Our dealers keep asking for a battery spraying drone for wet corners and steep ground where a tractor can't go. I want a multirotor that carries a full 16 litres, 16 kg of mix. Reckon on 100 a year, sold and serviced by dealers, so a dealer with hand tools should be able to change a damaged arm in half an hour. Total build cost needs to stay under about $8,000 including the battery.

Ready to fly but with the tank dry, keep it to 25 kg. It should stay up ten minutes at full weight, and for a few seconds pull at least 1.8 times its loaded weight when a gust pushes it down. It should empty the tank in six minutes, and not fly through its own spray. It travels on a pickup bed, so folded it has to fit a 1.2 m square, and one person must set it up without tools. Landings will be rough: allow for a flat one at 2.5 times the loaded weight while it's still drifting.

It has to run on the pack that dealers already stock and charge: 44.4 V, 22 Ah, 6 kg, 156 wide, 102 high and 235 mm long. It has runners underneath and a 6.75 mm locking hole in its right side, 118 mm from the rear and 17 mm up. One person swaps it in the field. Nozzles must take the standard 11/16-16 caps and flat-fan tips. It'll work in sun and dust up to 40 °C, get wet with crop chemicals, and be hosed down every evening.

# The design

**Forty-one kilograms and one fixed battery**

At the limits I'm given, 25 kg dry and 16 kg of liquid, the craft weighs 402 N. The pack holds 44.4 × 22 = 977 Wh. I want to land with 15% left, so ten minutes allows 977 × 0.85 × 6 = 4.98 kW. That sets the rotor area.

Six 762 mm propellers sweep 2.74 m². I estimate 65 N and 2.5 N·m each at 2,600 rpm: 390 N for 6 × 2.5 × 272 = 4.1 kW at the shafts, or about 4.9 kW with 130 W of loss in each motor. Six 610 mm propellers would need a quarter more power and bring the craft down after eight minutes. Four rotors of the same total area would need 933 mm propellers and 1.84 times the torque from each motor. Eight would add two motors, controllers and folding arms to the bill. I take six, 815 mm from the centre and so 815 mm apart, which leaves 53 mm between discs.

Each motor is a direct-drive outrunner kit, 100 rpm/V, rated 3.4 N·m and 6.5 at peak. Hover takes 2.5. A single rotor at 150 N takes 5.9 N·m at 3,900 rpm, below the 4,440 rpm no-load speed at 44.4 V. All six together are held to 300 A, or 13.3 kW. Thrust goes with power to the two-thirds, so that gives 390 × (13.3/4.9)^⅔ = 760 N.

Two 12 × 24 × 6 sealed bearings carry the shaft. The lower one takes the thrust, and a wave spring preloads the pair. A sealed motor would keep spray out but also keep its heat in, so the rotating bell is a fan that draws air through the stator.

**Arms that fold without rattling**

Open, the craft is 2.4 m across. Folding the arms downward would swing the spray booms in among the legs and tank. I fold them level, through 120°, so that each motor pod snaps into a clip under the next arm's joint. The blades pivot and lie back along the arm.

At 150 N the joint sees 150 × 0.367 = 55 N·m. A hinge pin carrying that would wear and rattle. Instead, a sleeve with an M55 × 1.5 thread draws two faces together by a 45° shoulder, and the 5 mm pin only guides. Ten newton-metres by hand gives about 1 kN. The faces bear out to a radius of 24 mm, so that holds 24 N·m, about what hover takes. Beyond that the faces part and the sleeve takes the rest in tension; braked only by an O-ring, it still needs a catch.

The arm tubes are 7075 aluminium with 1 mm walls, 40 mm inside the joint and 35 mm outside. The inner tube sees 98 N·m where it leaves its seat, 84 MPa; at its bolt holes near the joint the local peak is about 170 MPa. The outer sees 47 N·m at the mouth of its knuckle, 54 MPa. Carbon tubes of the same size would save about half a kilogram over six arms. The mass target doesn't need it, and the price target argues against it.

In the body, two 2 mm 6061 plates stand 44 mm apart with a milled arm seat between them at each arm. One thick plate would have to bend; two work as a push-pull pair.

**Liquid below, battery between**

The tank hangs between the legs under the rotors, with the battery on its roof, so the heavy items sit near the middle. The pack slides out to the rear on a tray with 160 mm between its walls. A spring plunger and two straps hold it.

The tank is rotationally moulded HDPE. Blow moulding makes a cheaper tank but needs a dearer mould, which 100 a year won't repay. Threaded inserts are pressed hot into pockets that the wall closes over, so only the filler and outlet pierce it.

Eight tips at 0.38 L/min pass 3.0 L/min. They hang in pairs under the two side and two rear rotors; the front pair stays bare, so that the craft flies away from its spray. The pump, the camera and the ground radar sit on two identical plates across the crossbars.

For landing, 2.5 × 402 N over four legs is 250 N each, plus 125 N of drag if half of that acts as friction. At the socket's mouth, 433 mm up, that is 54 N·m if the foot gives no help. A 20 × 1 mm tube has a section modulus of 270 mm³, so it sees 200 MPa. That calls for 7075. Two posts on each socket reach from the lower plate to the upper, so that both share the moment.

**Making a hundred a year**

Few pieces justify a mould. Plates are laser-cut and tubes sawn and drilled. Joints, pods and hubs are turned or milled from 6061. The odd-shaped nylon clamps are powder-printed, which needs no tool and lets a collar meet a leg at 21°. The canopy and lower shell are vacuum-formed ASA, with draft and rounded edges. Only the blades and stow clips are injection moulded: blades must match in weight, and at 600 of each hand the tools pay.

**Leads, hoses and the dealer's bench**

Two power leads and a signal lead run inside each arm. Waves in the tubes store 55 mm, and I expect the fold to draw less than 30. They cross the joint in a braided sleeve over rounded edges. The spray hose passes under the hinge pin, so folding only bends it.

I build the lower plate, seats and power board first, then the lower shell, the undercarriage, the leg posts and the top plate. Each finished arm slides into its seat from outside and takes four bolts, a key bolt and a power plug. Deck, canopy, propellers and battery follow. To change an arm, the dealer lifts canopy and deck, undoes those bolts, the plugs and any spray hose, and draws it out.

**What holds, and what I still have to prove**

- Payload: I work the tank out at about 16.8 litres to its roof, so 16 litres fit as drawn, with little air above; the first moulding has to be measured.
- Dry mass: 22 kg estimated against 25; to be weighed.
- Endurance: 977 × 0.85 / 4,720 W, pump and electronics included, gives 10.6 minutes at 22 kg dry; to be flown. Above about 23.5 kg it falls short and must lose weight.
- Pull-up: 760 N is 1.9 times the weight even at 41 kg, but 1.8 takes at least 41.3 V at 300 A, so the pack's sag must be measured. To be tested, because 300 A for five seconds relies on a slow response from the pack's 200 A fuse.
- Emptying: 16 / 3.04 = 5.3 minutes against six, if the pump's data show 2.8 bar at the tips. Staying clear of the spray is to be tested.
- Folded size: a pod comes to 447 mm from the centre and a nozzle valve reaches at most 111 mm beyond, so under 1.12 m across, against 1.2. Met.
- Set-up: sleeves and blades need no tools, but 10 N·m is 340 N at the sleeve's rim: not shown, and it may have to be wider.
- Battery and nozzle caps: 11/16-16 caps fit, and the 156 mm pack enters its 160 mm tray, met. The latch pin has 0.2 mm of play each way: tolerances to be worked out. One person can work the latch, straps and plug.
- Flat landing: even with the splay's 250 × 0.175 = 44 N·m the leg tubes see 363 MPa of about 500; their bolt holes are still to be worked out. The leg posts' aluminium M5 studs could see (60 + 48) N·m / 32 mm = 3.4 kN each in a sideways drift, about 240 MPa; to be made in steel, and tested.
- Arm change in half an hour: to be tested.
- Heat, chemicals and hosing: to be tested. Foam seals, anodising and stainless screws serve this, but the motors are open to the air and need coated windings.
- Build cost: not yet costed against $8,000. Aluminium tubes, the rotationally moulded tank and the shared equipment plate serve it.

Other weak spots stay open. A landing with the whole 1,005 N on one skid end levers about 2.3 kN into the nearest leg and bends the skid to 535 MPa, so I don't claim that it survives; the skid needs a thicker wall. The blade necks need a fatigue sum, then a spin test.

Without a fuse of its own, a shorted arm could set its leads alight before the pack's fuse opens and stops all six rotors. So each arm has a 60 A fuse, soldered to the power board beside its socket. It carries the speed controller's limit of 60 A and has under a third of the pack fuse's rating, so it should open first. That has to be tested with a shorted arm, and so has a landing on five rotors. After such a short the dealer changes the board as well.

design.py (build123d, millimetres) builds the pieces and their assembly, and ends with product, the parts list, where each made piece names the folder of its shop programs. Its other words: bodies: what moves as one, the first standing still; joins: how the copies of a body hold; joints: a tree, each at 0 in the pose drawn; stops: copies that meet at the end of a range; cables: drawn only; order: each copy with the way it comes from, and how far; show: about six seconds of the product at work; carries: the load of its use; yearly: how many are made in a year; spec: the ratings, loads, sizes and flows of such a product; drives: what moves each axis; tools: tool points with their payload; balances: it walks, flies, swims or balances. Part 1 of 4:

FILE: design.py
"""Six-rotor crop sprayer with a 16 litre tank. The nose points to +y; arms count from +x, anticlockwise."""

import functools
import math

from build123d import *


ON_BASE = (Align.CENTER, Align.CENTER, Align.MIN)
HANGING = (Align.CENTER, Align.CENTER, Align.MAX)
CLEAR = {3: 3.4, 4: 4.5, 5: 5.5}  # clearance holes, ISO 273 medium
PITCH = {2.5: 0.45, 3: 0.5, 4: 0.7, 5: 0.8, 8: 1.25, 12: 1.75}
CLINCH_HOLE, CLINCH_STANDOFF_HOLE = 5.4, 4.2
PILOT_D = 2.3  # for 2.9 tapping screws
GLUE_GAP = 0.2  # on the diameter of a drawn tube
PRINT_GAP = 0.3
PIN_PRESS = 0.02  # reamed under an m6 dowel
RUBBER_PRESS, BUSH_PRESS = 0.6, 1

# ---- Layout
ARMS = 6
ARM_Z = 504
ROTOR_R = 815
ROTOR_POSE = [89, 98, 87, 88, 94, 85]
BOOM_POSE = {0: 30, 3: 150, 4: 120, 5: 60}  # the arms that carry a boom, and its turn against the arm

# ---- Shells. A ring is (height, distances of its faces at 0, 30, 60 and 90 degrees)
BODY_FLAT = 172
SHELL_WALL, SHELL_EDGE_R, SHELL_Z = 1.5, 4, 475.5
CANOPY_Z, SEAM, SEAL_T, SEAL_W = ARM_Z + 1, 1.8, 3, 4  # closed-cell foam; each rim sinks 0.6 into it
SHELL_RIM_Z, SHELL_DRAFT, SHELL_CORNER_R = CANOPY_Z - SEAM, 4, 6.5
CANOPY_RIM, CANOPY_EAVE, CANOPY_SHOULDER = (CANOPY_Z, [BODY_FLAT] * 4), (540, [BODY_FLAT - 2] * 4), (548, [BODY_FLAT - 10] * 4)
HUMP_FOOT, HUMP_TOP = (548, [130, 146, 152, 155]), (577, [106, 115, 110, 101])
CHANNEL_Z, CHANNEL_HALF, CHANNEL_RAMP = 569, 80, 14
PANEL_DEPTH, PANEL_HALF, PANEL_RAMP, PANEL_DRAFT = 3, 38, 4, 2  # the walls are sunk between the arms
ARM_HOLE_D, GROMMET_D = 44, 48
WEEP_D = 5  # under each key bolt
SHELL_SCREWS = [(-35, -138), (35, -138), (137, 0), (35, 138), (-35, 138), (-137, 0)]
LEAD_HOLE_R, LEAD_HOLE_ANGLES, LEAD_HOLE_D = 107, (-30, 30, 150, 210), 26
LEG_WINDOW_D, LEG_SEAL_D, LEG_SEAL_T = 36, 42, 4.5  # foam, squeezed by a third

# ---- Frame inside the shells
PLATE_T, PLATE_FLAT, PLATE_CORNER_R = 2, 164, 8
CLAMP_H, CLAMP_W, CLAMP_T, CLAMP_GAP, CLAMP_BOLT_Y = 22, 56, 10, 1, 24
CLAMP_STATIONS = (115, 157)  # the two rings of an arm seat; its webs carry the 2.5 kN between them
SEAT_R, SEAT_SPAN = sum(CLAMP_STATIONS) / 2, CLAMP_STATIONS[1] - CLAMP_STATIONS[0]
SEAT_WEB, SEAT_WINDOW_R, SEAT_SLIT, SEAT_PLAY, SEAT_CHAMFER = 2.5, 6.5, 3, 0.05, 0.5
BOTTOM_Z, TOP_Z = ARM_Z - CLAMP_H - PLATE_T, ARM_Z + CLAMP_H
DECK_Z = TOP_Z + PLATE_T
ARM_BOLTS = [(r, y) for r in CLAMP_STATIONS for y in (-CLAMP_BOLT_Y, CLAMP_BOLT_Y)]  # tapped in the seat's lower half, for a bolt from above and a screw from below
KEY_R, KEY_HOLE, KEY_TUBE_HOLE, KEY_HEAD_ROOM = CLAMP_STATIONS[0], 4.2, 4.1, 8  # the key bolt crosses the tube and keeps its rotor level
NOTCH_ANGLES, TOP_WINDOW = (90, 270), (26, 36)
LEG_POST_FLATS, LEG_POST_STUD, LEG_POST_THREAD = 10, 10, 10  # two posts on each leg socket take its moment to the top plate
POST_R, OPENING_D, DECK_FLAT, DECK_T = 84, 150, 86, 1.5
MAST_PLATE_Z, MAST_PLATE_FLAT, MAST_PLATE_RIB, MAST_PLATE_WINDOW = CHANNEL_Z - SHELL_WALL - PLATE_T, 78, 10, 64
POST_H = MAST_PLATE_Z - DECK_Z - DECK_T
DAMPER_GRID, CONTROLLER_TRAY = (62, 62), (74, 74)
DAMPER_D, DAMPER_H, DAMPER_WALL, DAMPER_NECK, DAMPER_LIP = 11, 10, 1, 5, 8  # 92 g on four of 0.4 N/mm: 21 Hz, half the rotors' 43 Hz
BOARD_SIZE, BOARD_T, BOARD_HOLES, BOARD_Z = (120, 108), 2, (108, 96), BOTTOM_Z + 10
ARM_SOCKET_R, ARM_PIN_R, ARM_SOCKET, PLUG_PITCH = 44, 45.6, (17, 15.5, 8.4), 7.2  # XT60
ARM_FUSE_R, ARM_FUSE = 36, (11, 7, 5)  # inboard of each socket, in its positive track
BATTERY_PAD_R, BATTERY_PAD_Y, BATTERY_PAD_HOLE, PUMP_PLUG, MODULE_PLUG, BUS_PLUG = 20, 9, 4.5, (46, 26), (0, -45), (0, 45)
BATTERY_WIRE_D, BATTERY_WIRE_Y, LEAD_CLAMP_H, LEAD_CLAMP_ENDS, LEAD_CLAMP_SCREW_Y = 6.5, 7, 9, (-22, 16), -18  # 8 AWG silicone wire
CONTROLLER, SIDE_MODULE, END_MODULE, SIDE_MODULE_X, END_MODULE_Y = (52, 66, 17), (34, 56, 12), (56, 24, 12), 64, 66

# ---- Arm tubes and fold. Profiles are (diameter, station) and perhaps a corner radius; the fold's stations count from its end faces
INNER_D, OUTER_D, ARM_WALL = 40, 35, 1
ARM_WIRE_D, SIGNAL_D, PHASE_D, BRAID_D = 4.2, 2.4, 2.6, 10  # 12 AWG silicone wire in the arms; the phase leads are the stator's own
BUNG_T, BUNG_LEADS = 5, [(6, -7, ARM_WIRE_D), (-6, -7, ARM_WIRE_D), (8, 4, SIGNAL_D)]  # (y, z, diameter)
FOLD_FACE_R, PIN_X, PIN_Y, PIN_D, PIN_PLAY, FOLD_ANGLE = 448, 5, 19, 5, 0.05, 120
# The sleeve screws onto the inner knuckle and draws the outer one against it by a 45 degree shoulder: 1 kN at 10 N m
NOSE_D, FOLD_THREAD, FOLD_PITCH, THREAD_START, THREAD_END, THREAD_RELIEF = 52, 55, 1.5, -24, -13, 3
SHOULDER_X, SHOULDER_L, LAND_PLAY = 9, 3, 0.1
FOLD_RING_X, FOLD_RING_D, FOLD_RING_CORD, FOLD_RING_W = -7.5, 49.5, 1.5, 2  # O-ring 49.5 x 1.5: it seals the thread and brakes the sleeve
LUG_BORE, INNER_WAY_D, OUTER_WAY_D, WAY_R, MOUTH_R = 30, 25, 22, 2, 3  # the leads slide over rounded edges
COLLAR_D, COLLAR_START, COLLAR_GROOVES, COLLAR_GROOVE_D, COLLAR_GROOVE_W = 45, -113, (-108, -101), 43.4, 2
LUG_END, LUG_CHAMFER, INNER_SEAT = 10, 3, -10
INNER_KNUCKLE = [(COLLAR_D - 1, COLLAR_START), (COLLAR_D, COLLAR_START + 0.5), (COLLAR_D, THREAD_START - 3), (FOLD_THREAD, THREAD_START), (FOLD_THREAD, THREAD_END), (NOSE_D, THREAD_END + FOLD_PITCH),
                 (NOSE_D, LUG_END - LUG_CHAMFER), (NOSE_D - 2 * LUG_CHAMFER, LUG_END)]
INNER_KNUCKLE_BORE = [(INNER_D + 1.1, COLLAR_START), (INNER_D + GLUE_GAP, COLLAR_START + 0.5), (INNER_D + GLUE_GAP, INNER_SEAT), (INNER_WAY_D, INNER_SEAT, WAY_R), (INNER_WAY_D, 0, WAY_R), (LUG_BORE, 0), (LUG_BORE, LUG_END)]
KNUCKLE_GROOVES = [(COLLAR_GROOVE_D, x, x + COLLAR_GROOVE_W) for x in COLLAR_GROOVES] + [(FOLD_RING_D, FOLD_RING_X - FOLD_RING_W / 2, FOLD_RING_X + FOLD_RING_W / 2)]
TUBE_DRAIN_X, TUBE_DRAIN_D = -33, 3  # through collar and tube, where the tube bears least
LUG_Y, LUG_SPAN, TONGUE_T, LUG_PLAY, SLOT_DEPTH = 14.5, 24, 12, 0.1, 5
RELIEF_Y, RELIEF_DEPTH, RELIEF_R = 10.5, 14.5, 2
SOCKET_D, OUTER_SEAT, SOCKET_END, CROSS_PIN_X, CROSS_PIN_D = 40, 18, 52, 40, 4
OUTER_KNUCKLE = [(NOSE_D, 0, WAY_R), (NOSE_D, SHOULDER_X), (NOSE_D - 2 * SHOULDER_L, SHOULDER_X + SHOULDER_L), (SOCKET_D, SHOULDER_X + SHOULDER_L), (SOCKET_D, SOCKET_END - 2), (SOCKET_D - 2, SOCKET_END)]
OUTER_KNUCKLE_BORE = [(OUTER_WAY_D, 0, MOUTH_R), (OUTER_WAY_D, OUTER_SEAT, WAY_R), (OUTER_D + GLUE_GAP, OUTER_SEAT), (OUTER_D + GLUE_GAP, SOCKET_END - 0.5), (OUTER_D + 1.1, SOCKET_END)]
SLEEVE_D, SLEEVE_STEP, SLEEVE_END, SLEEVE_NOSE_BORE = 59, 11, 30, SOCKET_D + 1.2  # the nose's bore clears the ends of the cross pin
SLEEVE = [(SLEEVE_D - 1, THREAD_START), (SLEEVE_D, THREAD_START + 0.5), (SLEEVE_D, SLEEVE_STEP), (SLEEVE_D - 3, SLEEVE_STEP + 1.5), (49, SLEEVE_STEP + 2), (44, SLEEVE_END)]
RELIEF_END = THREAD_END + THREAD_RELIEF
SLEEVE_BORE = [(FOLD_THREAD, THREAD_START), (FOLD_THREAD, THREAD_END), (FOLD_THREAD + 0.2, THREAD_END), (FOLD_THREAD + 0.2, RELIEF_END), (NOSE_D + 1.4, RELIEF_END), (NOSE_D + LAND_PLAY, RELIEF_END + 1.2),
               (NOSE_D + LAND_PLAY, SHOULDER_X - LAND_PLAY / 2), (SLEEVE_NOSE_BORE, SHOULDER_X + (NOSE_D - SLEEVE_NOSE_BORE) / 2), (SLEEVE_NOSE_BORE, SLEEVE_END)]
SLEEVE_TRAVEL, STOP_RING_CORD = 54, 4  # an O-ring 34.4 x 4, stretched onto the tube, stops the open sleeve
FLUTES, FLUTE_D, FLUTE_DEPTH = 16, 10, 0.7
KNUCKLE_BOLTS, SPOT_D, SPOT_Z = (-74, -44), 9, 22
INNER_START = CLAMP_STATIONS[0] - 12
HOSE_CLIPS, HOSE_CLIP_W, HOSE_DROP = (610, 700), 4, 31
HOSE_SAG = 46  # a hose passes under the fold's pin, clear of the sleeve

# ---- Motor pod, about the rotor axis at the height of the arm
MOTOR_D, POD_BOTTOM, POD_TOP, POD_DECK, POD_WALL, POD_CHAMFER = 88, -20, 7, 2.5, 2.5, 1
NECK_R, NECK_END, NECK_ROUND_END, TUBE_END, NECK_BLEND = 20, -96, -50, -48, 10
EAR_HALF, EAR_END, EAR_T, EAR_R, EAR_BLEND, EAR_SPOT_D = 27.5, -74, 7, 3, 6.5, 6
EAR_SCREWS = [(x, y) for x in (-90, -80) for y in (-23.5, 23.5)]
CAP_END, CAP_EAR_T, KEY_SCREW_X, KEY_SCREW_D = -45.5, 4.5, -64, 2.5
LEAD_WAY_D, LEAD_WAY_Z, PHASE_HOLE_X, PHASE_PITCH, PHASE_Z = 12, -8.5, 29, 3.2, -3
POD_LEADS = [(2.6, -1.3, ARM_WIRE_D), (-2.6, -1.3, ARM_WIRE_D), (0, 3, SIGNAL_D)]  # (y, z, diameter) in the lead bush
POD_DRAIN, POD_DRAIN_D = (0, 30), 2
COVER_D, COVER_T, COVER_SCREW_R, COVER_BOSS_R, POCKET_R = 85, 2.5, 38, 4, 5.5
BOSS_D, BOSS_H, LAMP_X, LAMP_HOLE_X, LAMP_HOLE_D = 30, 8, -41, -35, 6
COVER = [(BOSS_D - 1, -BOSS_H), (BOSS_D, 0.5 - BOSS_H), (BOSS_D, 0), (COVER_D - 0.1, 0), (COVER_D - 0.1, COVER_T)]
ESC_SIZE = (56, 36, 12)  # bedded on the cover, its heat sink, with thermal adhesive
PHASE_SOCKET_X, PHASE_PLUG = 4, (8, 20, 8)  # MR60

# ---- Motor 8120 on two 6901 bearings
SHAFT_D, BEARING_D, BEARING_W, RACE_D, SPACER_D, SPACER_BORE = 12, 24, 6, 15.8, 15, 12.2
# The lower bearing (C3) is pressed in (N7) and takes the thrust. The upper one slides in on a wave spring, which preloads both, and is then bonded
LOWER_SEAT_D, UPPER_SEAT_D, PRELOAD_GAP, JOURNAL_D = BEARING_D - 0.015, BEARING_D + 0.02, 1, SHAFT_D - 0.01
STATOR_D, STATOR_BORE, STATOR_Z, STATOR_H, SLOTS, POLES = 81, 32, 15, 20, 36, 42
BASE_TOP, BASE_PILOT_D, BASE_FLANGE_D, BASE_FLANGE_TOP, BASE_SCREW_R = STATOR_Z + STATOR_H, 28, 45, 12.5, 19
BASE = [(BASE_PILOT_D - 0.8, POD_TOP - 2), (BASE_PILOT_D - 0.05, POD_TOP - 1.6), (BASE_PILOT_D - 0.05, POD_TOP), (BASE_FLANGE_D, POD_TOP), (BASE_FLANGE_D, BASE_FLANGE_TOP), (STATOR_BORE + 2, BASE_FLANGE_TOP), (STATOR_BORE + 2, STATOR_Z),
        (STATOR_BORE - 0.05, STATOR_Z), (STATOR_BORE - 0.05, BASE_TOP - 0.5), (STATOR_BORE - 1, BASE_TOP)]
PRELOAD_Z = BASE_TOP - BEARING_W - PRELOAD_GAP
BASE_BORE = [(BEARING_D + 0.6, POD_TOP - 2), (LOWER_SEAT_D, POD_TOP - 1.7), (LOWER_SEAT_D, POD_TOP + BEARING_W), (BEARING_D - 2, POD_TOP + BEARING_W),
             (BEARING_D - 2, PRELOAD_Z), (UPPER_SEAT_D, PRELOAD_Z), (UPPER_SEAT_D, BASE_TOP - 0.3), (BEARING_D + 0.6, BASE_TOP)]
SPACER_L = BASE_TOP - POD_TOP - 2 * BEARING_W
RING_BORE, RING_BOTTOM, RING_TOP, BELL_TOP = 85.4, 9, 38, 44
VENT_BAND, VENT_BAND_D, VENTS, VENT_R, VENT_DEPTH, VANE_T, VANE_ROOT_R = (39, 42), 86, 8, 20, 9, 2, 3.5
BELL_UNDER, BELL_BOSS_D, BELL_RIM_BORE = 35.6, 41, 82
BELL = [(RACE_D - 0.3, BASE_TOP), (RACE_D - 0.3, BELL_UNDER), (RING_BORE - 0.7, BELL_UNDER), (RING_BORE - 0.05, BELL_UNDER + 0.3), (RING_BORE - 0.05, RING_TOP), (MOTOR_D, RING_TOP), (MOTOR_D, BELL_TOP - 1), (MOTOR_D - 2, BELL_TOP)]
SHAFT_HEAD_D, SHAFT_HEAD_T, SHAFT_PRESS, SHAFT_THREAD = 18, 2, 0.03, 11
SHAFT_END = POD_TOP + 0.5  # short of the lower ring, so that the washer clamps the rings
SHAFT = [(SHAFT_D - 1, SHAFT_END), (JOURNAL_D, SHAFT_END + 0.5), (JOURNAL_D, BASE_TOP), (SHAFT_D + SHAFT_PRESS, BASE_TOP), (SHAFT_D + SHAFT_PRESS, BELL_TOP), (SHAFT_HEAD_D - 0.05, BELL_TOP), (SHAFT_HEAD_D - 0.05, BELL_TOP + SHAFT_HEAD_T - 0.4), (SHAFT_HEAD_D - 0.85, BELL_TOP + SHAFT_HEAD_T)]

# ---- Propeller 30 x 10.9 inch. A station is (radius, width, thickness, height of the mid chord, sweep, share of the pitch)
# Blades are weighed and paired within 0.1 g (1.3 N in hover); each bell is balanced with its ring by a dab of epoxy between the vanes
PROP_PITCH, PIVOT_R, HUB_R = 277, 32, 11
ROOT_R, ROOT_RIM_T, ROOT_SEAT_D, ROOT_T, WASHER_T = 13, 6, 19, 8.3, 0.5  # the blade's eye has a raised seat under each washer
ROOT_CORE_X, ROOT_CORE_D, ROOT_CORE_DEPTH = 9, 4, 3.5  # cored from below where eye and neck meet
BUSH_D, BUSH_BORE, BUSH_H, EYE_D, WASHER_D, WASHER_BORE = 10, 5.3, 10, 10.2, 20, 10.5  # the bolt clamps the bush; a wave spring gives the friction
WAVE_GAP = BUSH_H - ROOT_T - 2 * WASHER_T
HUB_FLANGE_T, HUB_STRAP_T, HUB_BLOCK, HUB_BLOCK_R, HUB_POCKET, TOP_STRAP_T = 3, 8, 36, 3, (28, 15, 14), 3
HUB_SCREWS = [(x, y) for x in (-8.5, 8.5) for y in (-14.5, 14.5)]
HUB_H = HUB_STRAP_T + BUSH_H
BLADE_Z = BELL_TOP + HUB_H - WASHER_T - ROOT_T / 2
BLADE_STATIONS = [(32, 20, 6.4, 0, 0, 0), (42, 20, 6.4, 0, 0, 0), (54, 21, 6.3, 0, 0, 0.1), (72, 33, 5.6, -1, -1, 0.5), (96, 51, 4.5, -2, -4, 0.9), (128, 60, 4.4, -2, -6, 1), (175, 58, 4.2, 1, -5, 1),
                  (230, 51, 3.6, 4, -3, 1), (290, 41, 2.9, 7, -2, 1), (345, 29, 2.3, 10, -3, 1), (381, 14, 1.8, 12, -7, 1)]
BLADE_EDGE, BLADE_CAMBER, BLADE_FOLD = 1, 0.06, 111.5  # 65 N and 2.5 N m at 2600 rpm, 150 N and 5.9 N m at 3900 rpm

# ---- Stow clip under each fold: its jaws spring over the boss of the next pod
CLIP_Z, CLIP_H, CLIP_WALL, CLIP_MOUTH, CLIP_BASE_W, CLIP_SHANK_W, CLIP_BOSS_D, DRAFT = -37, 13.5, 1.6, 27, 18, 16, 8, 1
CLIP_RIB, CLIP_FLARE = 5, 30  # a rib round the jaws gives them their grip

# ---- Boom, from the underside of the pod's boss. Nozzles take 11/16-16 caps
BOOM_SOCKET_D, BOOM_SOCKET_H, STEM_D, STEM_WALL, STEM_TOP, STEM_END = 20, 22, 14, 1, -5, -118
BOOM_SOCKET = [(BOOM_SOCKET_D - 1, -BOOM_SOCKET_H), (BOOM_SOCKET_D, 0.5 - BOOM_SOCKET_H), (BOOM_SOCKET_D, 0), (6.2, 0), (6.2, 2), (8, 2), (8, 9), (6, 10)]
YOKE_TOP, YOKE_FORK, YOKE_DROOP, YOKE_BAR = -86, -122, 16, (10, 11)
YOKE_LUG_X, YOKE_LUG = 23, (20, 7, 9)  # a step under each branch
NOZZLE_SPAN, NOZZLE_D, NOZZLE_THREAD, VALVE_Z, NOZZLE_SEAT, NOZZLE_TIP = 156, 12, 17.5, -31, -54, -73
NOZZLE_Z = YOKE_FORK - NOZZLE_SPAN / 2 * math.tan(math.radians(YOKE_DROOP))
YOKE_TEE, TEE_LUG, TEE_LUG_T, TEE_REACH = (0, 16, -114), 11, 3, 17
HOSE_D, BRANCH_D, TEE_WALL = 8, 6, 2

# ---- Undercarriage. Stations run down each leg from the bottom plate
LEG_SPLAY, LEG_X, LEG_Y, LEG_D, LEG_WALL, LEG_START, LEG_END = 21, 121, 75, 20, 1, 18, 490
SPLAY = math.radians(LEG_SPLAY)
LEG_SOCKET = [(24, -50), (25, -49.5), (25, -17), (30, -14.5), (30, 6)]
LEG_SOCKET_BORE = [(LEG_D + 1.1, -50), (LEG_D + GLUE_GAP, -49.5), (LEG_D + GLUE_GAP, -LEG_START), (0, -LEG_START)]
SOCKET_SCREW_Y, SOCKET_THREAD, SOCKET_BOLT_S, TEE_BOLT_S, TEE_TOP_S = 8, 9, 36, 479, 468
SKID_WALL = 1.5
SKID_X, SKID_Z, SKID_LENGTH, FOAM_LENGTH, TEE_LENGTH, FITTING_WALL, BOLT_FACE = 314, 15, 550, 170, 40, 3.5, 14
BAR_Z, BAR_D, BAR_END, BAR_SOCKET, BAR_BOLT = 55, 16, 15, 38, 27  # from the leg's axis
PINCH_WALL, PINCH_SLIT, PINCH_FACE, PINCH_REACH = 2.8, 1.6, 5, 6.2
TANK_CLAMP_Z, TANK_CLAMP_SPAN, TANK_CLAMP_T, COLLAR_H = 308, 36, 4, 22
RADAR_Z, RADAR_Y, RADAR_SIZE, RADAR_HOLES = 229, 53, (128, 64), (116, 52)
GEAR_PLATE_X, GEAR_PLATE, GEAR_BOLT_X = 153, (76, 170), 27
SADDLE_H, SADDLE_L = 22, 14
GEAR_Z = BAR_Z + SADDLE_H / 2
TIE_STATIONS, TIE_W, TIE_T, TIED_LEADS = (226, 320), 3.6, 1, [(-3.6, 11, 3.2), (0.6, 12.3, 4.7)]  # (x, y, diameter) of what a tie holds to a leg
PUMP_AT, PUMP_FEET, MOUNT_H = (147, -30, 117), (52, 56), 15
PUMP_PORT, ISOLATOR_H = (-43, 38, -7), 36
CAMERA_Y, TERRAIN_Y, TERRAIN_HOLES = -42, 26, 44
FLOW_AT, FLOW_TILT, FLOW_SCREWS = (13, -LEG_Y - 13, 78), 14, 22

# ---- Tank: outlines seen from the rear (x, z), from the side (y, z) and from above (x, y)
TANK_WALL, TANK_EDGE_R, TANK_BLEND = 3, 9, 4
TANK_TOP, TANK_PARTING, TANK_BAND, TANK_BOTTOM, TANK_HALF = 349, 272, 255, 136, 177
KEEL_REAR = [(32, TANK_BOTTOM), (92, 151), (129, TANK_BAND), (129, TANK_TOP)]
KEEL_SIDE = [(-62, TANK_BOTTOM), (2, TANK_BOTTOM), (115, 176), (234, TANK_BAND + 5), (234, TANK_TOP), (-158, TANK_TOP), (-166, TANK_PARTING), (-166, TANK_BAND), (-140, 168)]
KEEL_PLAN = [(140, -180), (140, 128), (58, 234)]
WING_REAR = [(100, 184), (TANK_HALF, TANK_BAND), (TANK_HALF, TANK_PARTING), (TANK_HALF - (TANK_TOP - TANK_PARTING) * math.tan(SPLAY), TANK_TOP)]
WING_PLAN = [(120, -144), (TANK_HALF, -103), (TANK_HALF, 103), (120, 144)]
HEEL_REAR, HEEL_PLAN = [(131, 174), (139, 240)], [(145, -38), (145, 38)]
PAD_REAR, PAD_Y = [(50, 170), (50, 266), (32, 282)], -171
PAD_INSERTS = [(x, z) for x in (-37.5, 37.5) for z in (197, 249)]
PAD_BRIDGE_D, PAD_BRIDGE_H = 12, 3.5  # inside, the melt bridges from these inserts' bosses to the pad's sides
GROOVE_X, GROOVE_TOP_W, GROOVE_FLOOR_W, GROOVE_DEPTH, GROOVE_R, GROOVE_END = 76, 27, 19, 29, 5, 155
STRAP_WAY_DEPTH, STRAP_WAY_RAMP = 2, 5  # the straps pass under the tray
FILLER_Y, FILLER_D, FILLER_PITCH, FILLER_BORE, FILLER_H = 176, 80, 3, 66, 20
OUTLET_Y, OUTLET_D, OUTLET_PITCH, OUTLET_BORE, OUTLET_H = -30, 36, 1.5, 22, 11
NECK_FLANGE_T, NECK_FLANGE_W, SPIGOT_WALL, SPIGOT_L = 2, 3, 2.5, 2.5  # both necks are spin-welded to the tank
INSERT_FLATS, INSERT_L, INSERT_PRESS = 8, 8, 0.08  # a flank insert bears 29 N, and 490 N (8 MPa) in a hard landing
POCKET_DEPTH, POCKET_BOSS_D, POCKET_FLARE = INSERT_L + 1, 15, 1  # the wall closes over each pocket, so that none is wetted
GASKET_T, GASKET_SQUEEZE, STRAINER_T, FILTER_T, PORT_D = 2, 0.3, 1, 1.5, 12
STRAINER_SEAT = (70, 1.3)  # sunk, so that the gasket bears on the neck itself
LID_RELIEF_D = FILLER_D + 0.5
LID_D, LID_SKIRT, LID_TOP, LID_RELIEF = 90, 17, 4, 5
LID = [(LID_D - 2, -LID_SKIRT), (LID_D, 1 - LID_SKIRT), (LID_D, LID_TOP - 2), (LID_D - 4, LID_TOP)]
LID_BORE = [(FILLER_D, -LID_SKIRT), (FILLER_D, -LID_RELIEF), (LID_RELIEF_D, -LID_RELIEF), (LID_RELIEF_D, 0), (PORT_D, 0), (PORT_D, LID_TOP)]
DRAIN_D, DRAIN_SKIRT, DRAIN_FLOOR, DRAIN_RELIEF = 43, 9, 6, 2.5
DRAIN = [(DRAIN_D - 1, -DRAIN_SKIRT), (DRAIN_D, 0.5 - DRAIN_SKIRT), (DRAIN_D, DRAIN_FLOOR - 1), (DRAIN_D - 2, DRAIN_FLOOR)]
DRAIN_BORE = [(OUTLET_D, -DRAIN_SKIRT), (OUTLET_D, -DRAIN_RELIEF), (OUTLET_D + 0.4, -DRAIN_RELIEF), (OUTLET_D + 0.4, 0), (PORT_D, 0), (PORT_D, DRAIN_FLOOR)]

# ---- Battery and its tray
BATTERY, BATTERY_Y, BATTERY_FOOT, BATTERY_NOSE_R = (156, 235, 102), -150, 3, 8  # its round nose leads it past the tray's walls
TRAY_T, TRAY_BEND_R, TRAY_WALL_H, TRAY_STOP_W = 2, 2, 14, 80
TRAY_Z = TANK_TOP
TRAY_SCREWS = [(x, y) for x in (-40, 40) for y in (-130, 65)]
STRAP_Y, STRAP_W, STRAP_T, STRAP_NOTCH, BUCKLE_X, BUCKLE = (-88, 23), 25, 1.2, 29, -35, (24, 30, 8)
# A spring plunger in the tray's right wall locks the pack: pulled out, it is parked by a quarter turn
LATCH_Y, LATCH_Z, LATCH_WALL_H, LATCH_HOLE, LATCH_KNURL, LATCH_PIN_D, LATCH_BITE, LATCH_STROKE = -32, 19, 30, 8.3, 0.09, 6.35, 4, 6
PLUG_AT, PLUG_SIZE, PLUG_DEPTH = (65, 74), (20, 28), 10

# ---- Aerials
MAST_X, MAST_H, MAST_BORE, MAST_SCREW_R, MAST_THREAD = 50, 57, 10.25, 10.5, 10
MAST_RING_D, MAST_RING_CORD, MAST_RING_GAP = 27, 1.5, 1.15  # O-ring 27 x 1.5 against the canopy
MAST_PILOT_D, MAST_PILOT_L, MAST_HOLE_D = 13, 4.5, 13.5  # the pilot lines the lead's hole
MAST = [(MAST_PILOT_D - 0.6, -MAST_PILOT_L), (MAST_PILOT_D, 0.3 - MAST_PILOT_L), (MAST_PILOT_D, 0),
        (MAST_RING_D, 0), (MAST_RING_D, MAST_RING_GAP), (30, MAST_RING_GAP), (30, 8), (52, 8), (53, 8.5), (53, 15), (51, 16), (28, 16), (28, MAST_H)]
PUCK_D, PUCK_H = 63, 10.5
ANTENNA_ARM, ANTENNA_R, ANTENNA_Y, ANTENNA_Z, ANTENNA_H = 4, 256, -32, 14, 146
SHELF_T, SMA_D, SMA_HOLE, SMA_STUD, SMA_GRIP, SMA_PLUG_L = 3, 6.35, 6.5, 11.5, 4.5, 17  # a shelf beside the arm, open below for spanner and plug


# ---------------------------------------------------------------- shared features
def polar(radius, count, start=0):
    return [(radius * math.cos(a), radius * math.sin(a)) for a in (math.radians(start + 360 / count * k) for k in range(count))]


def grid(pitch, centre=(0, 0)):
    return [(centre[0] + i * pitch[0] / 2, centre[1] + j * pitch[1] / 2) for i in (-1, 1) for j in (-1, 1)]


def mirrored(half):
    """A whole outline from its right half."""
    return [*half, *[(-x, y) for x, y in reversed(half)]]


def turned(outside, bore=None, axis=Axis.Z):
    """A round body from its outside and its bore, both (diameter, station) and running the same way. A third number rounds that corner."""
    inside = bore or [(0, outside[0][1]), (0, outside[-1][1])]
    corners = [((d / 2, s) if axis == Axis.Z else (s, d / 2), radius) for d, s, *radius in [*outside, *reversed(inside)]]
    with BuildPart() as body:
        with BuildSketch(Plane.XZ) as profile:
            Polygon(*[at for at, _ in corners], align=None)
            for at, radius in corners:
                if radius:
                    fillet(profile.vertices().sort_by_distance(at)[0], *radius)
        revolve(axis=axis)
    return body.part


def groove(d, start, end, axis=Axis.Z):
    """What a groove takes off a round body."""
    return turned([(2 * d, start), (2 * d, end)], [(d, start), (d, end)], axis)


def tap_drill_depth(d, depth):
    return depth + 3 * PITCH[d]


def tapped_hole(d, depth):
    """A blind tapped hole down from z = 0, with the tap drill running on."""
    core, end = d - PITCH[d], -tap_drill_depth(d, depth)
    return turned([(0, end - 0.3 * core), (core, end), (core, -depth), (d, -depth), (d, 0)], [(0, 0)])


def tube(d, wall, length, holes=()):
    """A tube along z from 0; a hole is (station, diameter, direction, through both walls)."""
    with BuildPart() as part:
        with BuildSketch():
            Circle(d / 2)
            Circle(d / 2 - wall, mode=Mode.SUBTRACT)
        extrude(amount=length)
        for station, hole_d, way, both in holes:
            with BuildSketch(Plane((0, 0, station), z_dir=way)):
                Circle(hole_d / 2)
            extrude(amount=d, both=both, mode=Mode.SUBTRACT)
    return part.part


def pinch_collar(bore, length):
    """A collar round z with two ears toward +x, still without its bore and slit."""
    reach = bore / 2 + PINCH_REACH
    with BuildPart() as collar:
        Cylinder(bore / 2 + PINCH_WALL, length)
        with BuildSketch(Plane.XZ):
            with Locations((reach / 2, 0)):
                SlotCenterToCenter(reach, min(length, 9))
        extrude(amount=PINCH_FACE, both=True)
    return collar.part


def pinch_cut(bore, length):
    """The bore, slit and screw hole of a pinch collar."""
    reach = bore / 2 + PINCH_REACH
    with BuildPart() as cut:
        Cylinder((bore + PRINT_GAP) / 2, length)
        Box(reach + 6, PINCH_SLIT, length, align=(Align.MIN, Align.CENTER, Align.CENTER))
        with Locations((reach, 0, 0)):
            Cylinder(CLEAR[3] / 2, 2 * PINCH_FACE, rotation=(90, 0, 0))
    return cut.part


# ---------------------------------------------------------------- shells
def twelve_sides(flats):
    """Corners of a twelve-sided outline whose faces lie at these distances, alike in all four quadrants."""
    far = [flats[3 - abs(k % 6 - 3)] for k in range(13)]
    return [Vector(far[k], (far[k + 1] - far[k] * math.cos(math.pi / 6)) * 2).rotate(Axis.Z, 30 * k) for k in range(12)]


def frustum(low, high, inset, bottom, top):
    """The twelve flat faces through two rings, drawn in by inset, from one height to another."""
    slopes = [(b - a) / (high[0] - low[0]) for a, b in zip(low[1], high[1])]
    with BuildPart() as body:
        for z in (bottom, top):
            with BuildSketch(Plane.XY.offset(z)):
                Polygon(*twelve_sides([a + s * (z - low[0]) - inset * math.hypot(1, s) for a, s in zip(low[1], slopes)]), align=None)
        loft(ruled=True)
    return body.part


def sunk(ring):
    return ring[0], [flat - PANEL_DEPTH for flat in ring[1]]


def panels(core, inset, start, height):
    """What the six panels take off a shell, down to a smaller core; they widen away from the rim."""
    half = PANEL_HALF + inset / 3
    with BuildPart() as cut:
        with BuildSketch(Plane.XY.offset(start)), PolarLocations(BODY_FLAT - PANEL_DEPTH - inset, ARMS, 30):
            Polygon(*mirrored([(half - 2 * PANEL_RAMP, -2 * PANEL_DEPTH), (half + 2 * PANEL_RAMP, 2 * PANEL_DEPTH)]), align=None, rotation=-90)
        extrude(amount=height, taper=-PANEL_DRAFT)
        add(core, mode=Mode.SUBTRACT)
    return cut.part


@functools.cache
def canopy_form(inset=0, past=0):
    rim, shoulder = CANOPY_RIM[0] - past, CANOPY_SHOULDER[0] - inset
    with BuildPart() as form:
        add(frustum(CANOPY_RIM, CANOPY_EAVE, inset, rim, shoulder))
        add(frustum(CANOPY_EAVE, CANOPY_SHOULDER, inset, rim, shoulder), mode=Mode.INTERSECT)
        add(frustum(HUMP_FOOT, HUMP_TOP, inset, shoulder, HUMP_TOP[0] - inset))
        fillet(form.edges() - form.faces().sort_by(Axis.Z)[0].edges(), SHELL_EDGE_R - inset / 2)
        with BuildSketch(Plane.XZ) as channel:
            half, floor = CHANNEL_HALF + inset / 4, CHANNEL_Z - inset
            Polygon(*mirrored([(half, floor), (half + 2 * CHANNEL_RAMP, floor + 2 * (HUMP_TOP[0] - CHANNEL_Z))]), align=None)
            fillet(channel.vertices().group_by(Axis.Y)[0], 2 * SHELL_EDGE_R + inset)
        extrude(amount=BODY_FLAT, both=True, mode=Mode.SUBTRACT)
        add(panels(frustum(sunk(CANOPY_RIM), sunk(CANOPY_EAVE), inset, rim, shoulder), inset, rim, shoulder - rim), mode=Mode.SUBTRACT)
    return form.part


def rim_line(inset):
    """The shells' rim from one arm to the next."""
    flat, half = BODY_FLAT - inset, PANEL_HALF + inset / 3
    start, corner = Vector(flat, ARM_HOLE_D / 2).rotate(Axis.Z, 60), twelve_sides([flat] * 4)[0].rotate(Axis.Z, 60)
    right = [(start.X, start.Y), (corner.X, corner.Y), (half + PANEL_RAMP, flat), (half, flat - PANEL_DEPTH)]
    return [Vector(at).rotate(Axis.Z, -60) for at in mirrored(right)]


@functools.cache
def shell_form(inset=0, past=0):
    top = SHELL_RIM_Z + past
    with BuildPart() as form:
        with BuildSketch(Plane((0, 0, top), x_dir=(1, 0, 0), z_dir=(0, 0, -1))) as rim:
            Polygon(*[at.rotate(Axis.Z, 360 / ARMS * k) for k in range(ARMS) for at in rim_line(0)[1:-1]], align=None)
            fillet(rim.vertices(), SHELL_CORNER_R)
            offset(amount=past * math.tan(math.radians(SHELL_DRAFT)) - inset)
        extrude(amount=top - SHELL_Z - inset, taper=SHELL_DRAFT)
        fillet(form.faces().sort_by(Axis.Z)[0].edges(), SHELL_EDGE_R - inset)
    return form.part


def arm_openings():
    with BuildPart() as openings:
        with Locations((0, 0, ARM_Z)), PolarLocations(BODY_FLAT, ARMS):
            Cylinder(ARM_HOLE_D / 2, 12, rotation=(0, 90, 0))
    return openings.part


POSTS = polar(POST_R, ARMS, 30)
LEAD_HOLES = [polar(LEAD_HOLE_R, 1, angle)[0] for angle in LEAD_HOLE_ANGLES]
MAST_SCREWS = polar(MAST_SCREW_R, 3, 90)
CANOPY_HOLES = {CLEAR[3]: POSTS + [(s * MAST_X + x, y) for s in (-1, 1) for x, y in MAST_SCREWS], MAST_HOLE_D: [(-MAST_X, 0), (MAST_X, 0)]}
LEG_TOPS = grid((2 * LEG_X, 2 * LEG_Y))
KEY_BOLTS = polar(KEY_R, ARMS)
SHELL_HOLES = {CLEAR[3]: SHELL_SCREWS, WEEP_D: KEY_BOLTS, LEAD_HOLE_D: LEAD_HOLES, LEG_WINDOW_D: LEG_TOPS}


def make_canopy():
    with BuildPart() as canopy:
        add(canopy_form())
        add(canopy_form(SHELL_WALL, 1), mode=Mode.SUBTRACT)
        add(arm_openings(), mode=Mode.SUBTRACT)
        for d, places in CANOPY_HOLES.items():
            with Locations(Plane.XY.offset(CHANNEL_Z)), Locations(*places):
                Hole(d / 2, 6)
    return canopy.part


def make_lower_shell():
    with BuildPart() as shell:
        add(shell_form())
        add(shell_form(SHELL_WALL, 1), mode=Mode.SUBTRACT)
        add(arm_openings(), mode=Mode.SUBTRACT)
        for d, places in SHELL_HOLES.items():
            with Locations(Plane.XY.offset(SHELL_Z)), Locations(*places):
                Hole(d / 2, 4)
    return shell.part


def make_shell_seal():
    """The strip between two arms."""
    with BuildPart() as seal:
        with BuildSketch():
            Polygon(*rim_line(0), *reversed(rim_line(SEAL_W)), align=None)
        extrude(amount=SEAL_T)
    return seal.part


def make_leg_seal():
    """Round a leg's window, between the lower shell and the bottom plate."""
    with BuildPart() as seal:
        with BuildSketch():
            Circle(LEG_SEAL_D / 2)
            Circle(LEG_WINDOW_D / 2, mode=Mode.SUBTRACT)
        extrude(amount=LEG_SEAL_T)
    return seal.part


# ---------------------------------------------------------------- tank
def tank_lobe(*views):
    """The rounded body common to some outlines, each (plane, points)."""
    with BuildPart() as lobe:
        for k, (plane, points) in enumerate(views):
            with BuildSketch(plane):
                Polygon(*points, align=None)
            extrude(amount=2 * TANK_TOP, both=True, mode=Mode.INTERSECT if k else Mode.ADD)
        fillet(lobe.edges(), TANK_EDGE_R)
    return lobe.part


def creases(shape):
    """The edges where two faces meet at an angle."""
    sides = {}
    for face in shape.faces():
        for edge in face.edges():
            sides.setdefault(edge, []).append(face.normal_at(edge @ 0.5))
    return [edge for edge, normals in sides.items() if normals[0].get_angle(normals[-1]) > 3]


FILLER = Pos(0, FILLER_Y, TANK_TOP)
OUTLET = Pos(0, OUTLET_Y, TANK_BOTTOM) * Rot(180, 0, 0)


@functools.cache
def tank_form():
    with BuildPart() as form:
        add(tank_lobe((Plane.XZ, mirrored(KEEL_REAR)), (Plane.YZ, KEEL_SIDE), (Plane.XY, mirrored(KEEL_PLAN))))
        add(tank_lobe((Plane.XZ, mirrored(WING_REAR)), (Plane.XY, mirrored(WING_PLAN))))
        add(tank_lobe((Plane.XZ, mirrored(HEEL_REAR)), (Plane.XY, mirrored(HEEL_PLAN))))
        add(tank_lobe((Plane.XZ, mirrored(PAD_REAR)), (Plane.XY, mirrored([(TANK_HALF, PAD_Y), (TANK_HALF, PAD_Y / 2)]))))
        with BuildSketch(Plane.XZ.offset(-GROOVE_END)) as grooves:  # they drain the battery bay, and carry it as ribs from the rear wall forward
            with Locations((-GROOVE_X, TANK_TOP), (GROOVE_X, TANK_TOP)):
                Polygon(*mirrored([(GROOVE_FLOOR_W / 2, -GROOVE_DEPTH), (GROOVE_TOP_W / 2, 1)]), align=None)
            fillet(grooves.vertices().group_by(Axis.Y)[0], GROOVE_R)
        extrude(amount=TANK_TOP, mode=Mode.SUBTRACT)
        with BuildSketch(Plane.YZ) as ways:
            with Locations(*[(y, TANK_TOP) for y in STRAP_Y]):
                Polygon(*mirrored([(STRAP_NOTCH / 2, -STRAP_WAY_DEPTH), (STRAP_NOTCH / 2 + 2 * STRAP_WAY_RAMP, STRAP_WAY_DEPTH)]), align=None)
            fillet(ways.vertices().group_by(Axis.Y)[0], GROOVE_R)
        extrude(amount=GROOVE_X, both=True, mode=Mode.SUBTRACT)
        fillet(creases(form.part), TANK_BLEND)
    return form.part


def tank_hollow():
    return offset(tank_form(), -TANK_WALL, mode=Mode.PRIVATE)


def leg(side, y, station=0):
    """On a leg's axis: z runs up the leg and x outward. Side 0 is the right one."""
    return Rot(0, 0, 180 * side) * Pos(LEG_X, y, BOTTOM_Z) * Rot(0, -LEG_SPLAY, 0) * Pos(0, 0, -station)


def station(z):
    return (BOTTOM_Z - z) / math.cos(SPLAY)


def leg_x(z):
    return LEG_X + (BOTTOM_Z - z) * math.tan(SPLAY)


LEGS = [(0, -LEG_Y), (1, LEG_Y), (0, LEG_Y), (1, -LEG_Y)]  # the rear pair first
TANK_GAP = (leg_x(TANK_PARTING) - TANK_HALF) * math.cos(SPLAY)  # from a leg's axis to the tank's flank
FLANK_INSERTS = [leg(*at, station(TANK_CLAMP_Z)) * Pos(-TANK_GAP, s * TANK_CLAMP_SPAN / 2, 0) * Rot(0, 90, 0) for at in LEGS for s in (-1, 1)]
TANK_INSERTS = FLANK_INSERTS + [Pos(x, y, TANK_TOP) for x, y in TRAY_SCREWS] + [Pos(x, PAD_Y, z) * Rot(90, 0, 30) for x, z in PAD_INSERTS]
FILLER_NECK, OUTLET_NECK = (FILLER_D, FILLER_PITCH, FILLER_BORE, FILLER_H), (OUTLET_D, OUTLET_PITCH, OUTLET_BORE, OUTLET_H)
TANK_HOLES = {FILLER_BORE + 2 * SPIGOT_WALL: [FILLER], OUTLET_BORE + 2 * SPIGOT_WALL: [OUTLET]}


def insert_pocket():
    with BuildPart() as room:
        with BuildSketch():
            RegularPolygon(INSERT_FLATS / 2, 6, major_radius=False)
        extrude(amount=-POCKET_DEPTH)
        chamfer(room.faces().sort_by(Axis.Z)[0].edges(), 1)
    return room.part


def pocket_boss():
    """The wall as it grows over a pocket's pin; it flares at its root."""
    root = POCKET_BOSS_D + 2 * POCKET_FLARE
    return turned([(POCKET_BOSS_D, -POCKET_DEPTH - TANK_WALL, 1.5 * TANK_WALL), (POCKET_BOSS_D, -TANK_WALL - POCKET_FLARE), (root, -TANK_WALL), (root, 0.5 - TANK_WALL)])


def make_tank():
    with BuildPart() as tank:
        add(tank_form())
        add(tank_hollow(), mode=Mode.SUBTRACT)
        with BuildSketch(Plane.XZ.offset(-PAD_Y - TANK_WALL)), Locations(*[(x + math.copysign(TANK_WALL, x), z) for x, z in PAD_INSERTS]):
            Circle(PAD_BRIDGE_D / 2)
        extrude(amount=-PAD_BRIDGE_H)
        with Locations(*TANK_INSERTS):
            add(pocket_boss())
            add(insert_pocket(), mode=Mode.SUBTRACT)
        for d, places in TANK_HOLES.items():
            with Locations(*places):
                Hole(d / 2, 2 * TANK_WALL)
    return tank.part


def neck_outside(d, pitch, bore, height):
    """Spigot, flange, thread relief and thread of a neck."""
    spigot, flange, relief, start = bore + 2 * SPIGOT_WALL, d + 2 * NECK_FLANGE_W, d - 1.4 * pitch, NECK_FLANGE_T + 1.5 * pitch
    return [(spigot - 1, -SPIGOT_L), (spigot, 0.5 - SPIGOT_L), (spigot, 0), (flange, 0), (flange, NECK_FLANGE_T), (relief, NECK_FLANGE_T), (relief, start), (d, start), (d, height - pitch / 2), (d - pitch, height)]


def make_filler_neck():
    with BuildPart() as neck:
        add(turned(neck_outside(*FILLER_NECK)))
        Hole(FILLER_BORE / 2)
        with Locations((0, 0, FILLER_H)):
            Hole(STRAINER_SEAT[0] / 2, STRAINER_SEAT[1])
    return neck.part


def make_outlet_neck():
    with BuildPart() as neck:
        add(turned(neck_outside(*OUTLET_NECK)))
        Hole(OUTLET_BORE / 2)
    return neck.part


def flute_places(d):
    return polar(d / 2 + FLUTE_D / 2 - FLUTE_DEPTH, FLUTES)


def make_filler_cap():
    with BuildPart() as cap:
        add(turned(LID, LID_BORE))
        with Locations(*flute_places(LID_D)):
            Hole(FLUTE_D / 2)
    return cap.part


def make_filler_gasket():
    with BuildPart() as gasket:
        with BuildSketch():
            Circle((LID_RELIEF_D + RUBBER_PRESS) / 2)
            Circle(FILLER_BORE / 2, mode=Mode.SUBTRACT)
        extrude(amount=GASKET_T)
    return gasket.part


def make_outlet_cap():
    with BuildPart() as cap:
        add(turned(DRAIN, DRAIN_BORE))
    return cap.part


TRAY_HALF = BATTERY[0] / 2  # where the bends begin
TRAY_END = BATTERY_Y + BATTERY[1] - TRAY_BEND_R
TRAY_TABS = [(BATTERY_Y, STRAP_Y[0] - STRAP_NOTCH / 2), (STRAP_Y[0] + STRAP_NOTCH / 2, STRAP_Y[1] - STRAP_NOTCH / 2), (STRAP_Y[1] + STRAP_NOTCH / 2, TRAY_END - 3)]
LATCH = Pos(TRAY_HALF + TRAY_BEND_R + TRAY_T, LATCH_Y, LATCH_Z) * Rot(0, 90, 0)  # on the wall's outer face, z outward


def right_wall_height(start, end):
    return LATCH_WALL_H if start < LATCH_Y < end else TRAY_WALL_H


def tray_floor():
    with BuildSketch() as floor:
        with Locations((0, BATTERY_Y)):
            Rectangle(2 * TRAY_HALF, TRAY_END - 3 - BATTERY_Y, align=(Align.CENTER, Align.MIN))
            Rectangle(TRAY_STOP_W, TRAY_END - BATTERY_Y, align=(Align.CENTER, Align.MIN))
        with Locations(*[(s * TRAY_HALF, y) for s in (-1, 1) for y in STRAP_Y]):
            Rectangle(4, STRAP_NOTCH, mode=Mode.SUBTRACT)
        for side in (-1, 1):
            with Locations((side * 34, BATTERY_Y + BATTERY[1] / 2)), GridLocations(0, 20, 1, 8):
                SlotOverall(52, 10, rotation=side * 25, mode=Mode.SUBTRACT)
        with Locations(*TRAY_SCREWS):
            Circle(CLEAR[4] / 2, mode=Mode.SUBTRACT)
    return floor.sketch


def tray_wall(length, height=TRAY_WALL_H):
    """A wall bent up from the floor's edge at x = 0; it runs along y from 0."""
    inner, outer = TRAY_BEND_R, TRAY_BEND_R + TRAY_T
    with BuildPart() as wall:
        with BuildSketch(Plane.XZ):
            with BuildLine():
                RadiusArc((0, 0), (outer, outer), -outer)
                Polyline((outer, outer), (outer, height), (inner, height), (inner, outer))
                RadiusArc((inner, outer), (0, TRAY_T), inner)
                Line((0, TRAY_T), (0, 0))
            make_face()
        extrude(amount=length, dir=(0, 1, 0))
    return wall.part

def make_battery_tray():
    with BuildPart() as tray:
        extrude(tray_floor(), TRAY_T)
        for start, end in TRAY_TABS:
            with Locations(Pos(-TRAY_HALF, end) * Rot(0, 0, 180)):
                add(tray_wall(end - start))
            with Locations((TRAY_HALF, start)):
                add(tray_wall(end - start, right_wall_height(start, end)))
        with Locations(LATCH):
            Hole(LATCH_HOLE / 2, TRAY_T)
        with Locations(Pos(TRAY_STOP_W / 2, TRAY_END) * Rot(0, 0, 90)):
            add(tray_wall(TRAY_STOP_W))
    return tray.part


# ---------------------------------------------------------------- frame
ARM_BOLT_PLACES = [tuple(Vector(*at).rotate(Axis.Z, 360 / ARMS * k))[:2] for k in range(ARMS) for at in ARM_BOLTS]
SOCKET_SCREWS = [(x, y + s * SOCKET_SCREW_Y) for x, y in LEG_TOPS for s in (-1, 1)]
LEAD_CLAMP = Rot(0, 0, LEAD_HOLE_ANGLES[0]) * Pos(LEAD_HOLE_R, 0, BOTTOM_Z + PLATE_T)
LEAD_CLAMP_SCREW = tuple((LEAD_CLAMP * Pos(0, LEAD_CLAMP_SCREW_Y)).position)[:2]


def make_bottom_plate():
    with BuildPart() as plate:
        with BuildSketch() as outline:
            Polygon(*twelve_sides([PLATE_FLAT] * 4), align=None)
            fillet(outline.vertices(), PLATE_CORNER_R)
            with Locations((0, 0)):
                RectangleRounded(92, 80, 12, mode=Mode.SUBTRACT)
            with Locations((0, -112), (0, 112)):
                RectangleRounded(48, 38, 10, mode=Mode.SUBTRACT)
            with PolarLocations(86, ARMS):
                RectangleRounded(24, 44, 10, mode=Mode.SUBTRACT)
            for d, places in ((CLINCH_HOLE, KEY_BOLTS), (CLEAR[4], ARM_BOLT_PLACES), (CLINCH_STANDOFF_HOLE, grid(BOARD_HOLES) + SHELL_SCREWS), (CLEAR[3], [*POSTS, LEAD_CLAMP_SCREW]), (CLEAR[5], SOCKET_SCREWS), (LEAD_HOLE_D - 2, LEAD_HOLES)):
                with Locations(*places):
                    Circle(d / 2, mode=Mode.SUBTRACT)
        extrude(amount=PLATE_T)
    return plate.part


def make_top_plate():
    with BuildPart() as plate:
        with BuildSketch() as outline:
            Polygon(*twelve_sides([PLATE_FLAT] * 4), align=None)
            with Locations(*[Rot(0, 0, angle) * Pos(PLATE_FLAT, 0) for angle in NOTCH_ANGLES]):
                Polygon((-56, -14), (6, -50), (6, 50), (-56, 14), align=None, mode=Mode.SUBTRACT)
            fillet(outline.vertices(), PLATE_CORNER_R)
            Circle(OPENING_D / 2, mode=Mode.SUBTRACT)
            RectangleRounded(BOARD_SIZE[0] + 4, BOARD_SIZE[1] + 4, 4, mode=Mode.SUBTRACT)  # the board lifts out
            with PolarLocations(SEAT_R, ARMS):
                RectangleRounded(26, 34, 8, mode=Mode.SUBTRACT)
            with Locations(*[Rot(0, 0, angle) * Pos(LEAD_HOLE_R, 0) for angle in LEAD_HOLE_ANGLES]):
                RectangleRounded(*TOP_WINDOW, 8, mode=Mode.SUBTRACT)
            for d, places in ((CLEAR[4], ARM_BOLT_PLACES), (KEY_HEAD_ROOM, KEY_BOLTS), (CLEAR[5], SOCKET_SCREWS), (CLEAR[3], POSTS)):
                with Locations(*places):
                    Circle(d / 2, mode=Mode.SUBTRACT)
        extrude(amount=PLATE_T)
    return plate.part


DECK_SLOTS = [(0, -42), (0, 42)]


def make_deck():
    with BuildPart() as deck:
        with BuildSketch() as outline:
            RegularPolygon(DECK_FLAT, ARMS, major_radius=False, rotation=30)
            fillet(outline.vertices(), PLATE_CORNER_R)
            with Locations(*DECK_SLOTS):
                SlotOverall(50, 12, mode=Mode.SUBTRACT)
            with GridLocations(0, 16, 1, 4):
                SlotOverall(48, 9, mode=Mode.SUBTRACT)
            with Locations(*POSTS):
                Circle(CLEAR[3] / 2, mode=Mode.SUBTRACT)
            with Locations(*grid(DAMPER_GRID)):
                Circle(DAMPER_NECK / 2, mode=Mode.SUBTRACT)
        extrude(amount=DECK_T)
    return deck.part


def make_mast_plate():
    """Under the canopy, it takes a knock on the masts to the posts."""
    with BuildSketch() as window:
        RegularPolygon(MAST_PLATE_FLAT - MAST_PLATE_RIB, ARMS, major_radius=False, rotation=30)
        Rectangle(MAST_PLATE_WINDOW, 2 * BODY_FLAT, mode=Mode.INTERSECT)
        fillet(window.vertices(), PLATE_CORNER_R)
    with BuildPart() as plate:
        with BuildSketch() as outline:
            RegularPolygon(MAST_PLATE_FLAT, ARMS, major_radius=False, rotation=30)
            fillet(outline.vertices(), PLATE_CORNER_R)
            add(window.sketch, mode=Mode.SUBTRACT)
            for d, places in CANOPY_HOLES.items():
                with Locations(*places):
                    Circle(d / 2, mode=Mode.SUBTRACT)
        extrude(amount=PLATE_T)
    return plate.part


def make_controller_tray():
    with BuildPart() as tray:
        with BuildSketch():
            RectangleRounded(*CONTROLLER_TRAY, 6)
            RectangleRounded(40, 24, 6, mode=Mode.SUBTRACT)
            with Locations(*grid(DAMPER_GRID)):
                Circle(DAMPER_NECK / 2, mode=Mode.SUBTRACT)
        extrude(amount=DECK_T)
    return tray.part


BATTERY_PADS = [tuple(Vector(BATTERY_PAD_R, side * BATTERY_PAD_Y).rotate(Axis.Z, LEAD_HOLE_ANGLES[0]))[:2] for side in (1, -1)]


def make_power_board():
    with BuildPart() as board:
        with BuildSketch():
            Rectangle(*BOARD_SIZE)
            with Locations(*grid(BOARD_HOLES)):
                Circle(3.2 / 2, mode=Mode.SUBTRACT)
            with Locations(*BATTERY_PADS):
                Circle(BATTERY_PAD_HOLE / 2, mode=Mode.SUBTRACT)
            with PolarLocations(ARM_PIN_R, ARMS), GridLocations(0, PLUG_PITCH, 1, 2):
                Circle(2.7 / 2, mode=Mode.SUBTRACT)
        extrude(amount=BOARD_T)
    return board.part


def make_lead_clamp():
    """It grips both battery leads above their hole, so that a pull doesn't reach the board."""
    start, end = LEAD_CLAMP_ENDS
    with BuildPart() as clamp:
        with BuildSketch():
            with Locations((0, (start + end) / 2)):
                RectangleRounded(2 * PINCH_FACE, end - start, 2)
            with Locations((0, end)):
                Rectangle(PINCH_SLIT, end + 2 * BATTERY_WIRE_Y - 1, align=(Align.CENTER, Align.MAX), mode=Mode.SUBTRACT)
            with GridLocations(0, 2 * BATTERY_WIRE_Y, 1, 2):
                Circle(BATTERY_WIRE_D / 2, mode=Mode.SUBTRACT)
            with Locations((0, LEAD_CLAMP_SCREW_Y)):
                Circle(PILOT_D / 2, mode=Mode.SUBTRACT)
        extrude(amount=LEAD_CLAMP_H)
        with Locations(Plane.YZ), Locations((0, LEAD_CLAMP_H / 2)):
            Hole(CLEAR[3] / 2)
    return clamp.part


SEAT_BOLTS = [(r - SEAT_R, y) for r, y in ARM_BOLTS]


def seat_outline():
    return RectangleRounded(SEAT_SPAN + CLAMP_T, CLAMP_W, 1, mode=Mode.PRIVATE)


def seat_window():
    return RectangleRounded(SEAT_SPAN - CLAMP_T, CLAMP_W - 2 * SEAT_WEB, SEAT_WINDOW_R, mode=Mode.PRIVATE)


def make_arm_seat():
    """Two rings and their webs in one piece, slit along one side."""
    bore, half = INNER_D + SEAT_PLAY, (SEAT_SPAN + CLAMP_T) / 2
    with BuildPart() as seat:
        with BuildSketch():
            add(seat_outline())
            add(seat_window(), mode=Mode.SUBTRACT)
            with Locations(*SEAT_BOLTS):
                Circle(4 / 2, mode=Mode.SUBTRACT)
            with Locations((KEY_R - SEAT_R, 0)):
                Circle(KEY_HOLE / 2, mode=Mode.SUBTRACT)
        extrude(amount=CLAMP_H, both=True)
        with Locations(*[(x, y, -SEAT_SLIT / 2) for x, y in SEAT_BOLTS]):
            Cylinder(CLEAR[4] / 2, 2 * CLAMP_H, align=ON_BASE, mode=Mode.SUBTRACT)
        add(turned([(bore, -half), (bore, half - SEAT_CHAMFER), (bore + 2 * SEAT_CHAMFER, half)], axis=Axis.X), mode=Mode.SUBTRACT)
        Box(2 * half, CLAMP_W, SEAT_SLIT, align=(Align.CENTER, Align.MIN, Align.CENTER), mode=Mode.SUBTRACT)
    return seat.part


# ---------------------------------------------------------------- arms. A tube lies with its -x side up
INNER_LENGTH = FOLD_FACE_R + INNER_SEAT - INNER_START
INNER_HOLES = [(KEY_R - INNER_START, KEY_TUBE_HOLE, (-1, 0, 0), True), *[(FOLD_FACE_R + x - INNER_START, CLEAR[4], (-1, 0, 0), True) for x in KNUCKLE_BOLTS],
               (FOLD_FACE_R + TUBE_DRAIN_X - INNER_START, TUBE_DRAIN_D, (1, 0, 0), False)]
OUTER_START = FOLD_FACE_R + OUTER_SEAT
OUTER_LENGTH = ROTOR_R + TUBE_END - OUTER_START
OUTER_HOLES = [(CROSS_PIN_X - OUTER_SEAT, CROSS_PIN_D + 0.2, (-1, 0, 0), True), (ROTOR_R + KEY_SCREW_X - OUTER_START, KEY_SCREW_D + 0.2, (-1, 0, 0), False)]


def make_inner_tube():
    return tube(INNER_D, ARM_WALL, INNER_LENGTH, INNER_HOLES)


def make_outer_tube():
    return tube(OUTER_D, ARM_WALL, OUTER_LENGTH, OUTER_HOLES)


def make_arm_bung():
    """It shuts the inner tube toward the body, and grips the leads."""
    with BuildPart() as bung:
        with BuildSketch():
            Circle((INNER_D - 2 * ARM_WALL + RUBBER_PRESS) / 2)
            for y, z, d in BUNG_LEADS:
                with Locations((-z, y)):
                    Circle(d / 2, mode=Mode.SUBTRACT)
        extrude(amount=BUNG_T)
    return bung.part


def lug_outline():
    """The two lugs, seen along the arm; they run out past the nose."""
    with BuildSketch() as lugs:
        with Locations((LUG_Y, 0)):
            Rectangle(NOSE_D / 2 - LUG_Y + 1, LUG_SPAN, align=(Align.MIN, Align.CENTER))
    return lugs.sketch


def make_inner_knuckle():
    with BuildPart() as knuckle:
        add(turned(INNER_KNUCKLE, INNER_KNUCKLE_BORE, Axis.X))
        for sizes in KNUCKLE_GROOVES:
            add(groove(*sizes, Axis.X), mode=Mode.SUBTRACT)
        with BuildSketch(Plane.YZ):
            Circle(NOSE_D)
            add(lug_outline(), mode=Mode.SUBTRACT)
        extrude(amount=LUG_END, mode=Mode.SUBTRACT)
        with BuildSketch(Plane.YZ.offset(-SLOT_DEPTH)):
            Rectangle(NOSE_D, TONGUE_T + 2 * LUG_PLAY, align=(Align.MIN, Align.CENTER))
        extrude(amount=SLOT_DEPTH + LUG_END, mode=Mode.SUBTRACT)
        with Locations((PIN_X, PIN_Y)):
            Hole((PIN_D - PIN_PRESS) / 2)
        with Locations(*[(x, 0, SPOT_Z) for x in KNUCKLE_BOLTS]):
            Hole(CLEAR[4] / 2)
            Cylinder(SPOT_D / 2, 2, align=ON_BASE, mode=Mode.SUBTRACT)
        with Locations((TUBE_DRAIN_X, 0)):
            Cylinder(TUBE_DRAIN_D / 2, COLLAR_D, align=HANGING, mode=Mode.SUBTRACT)
    return knuckle.part
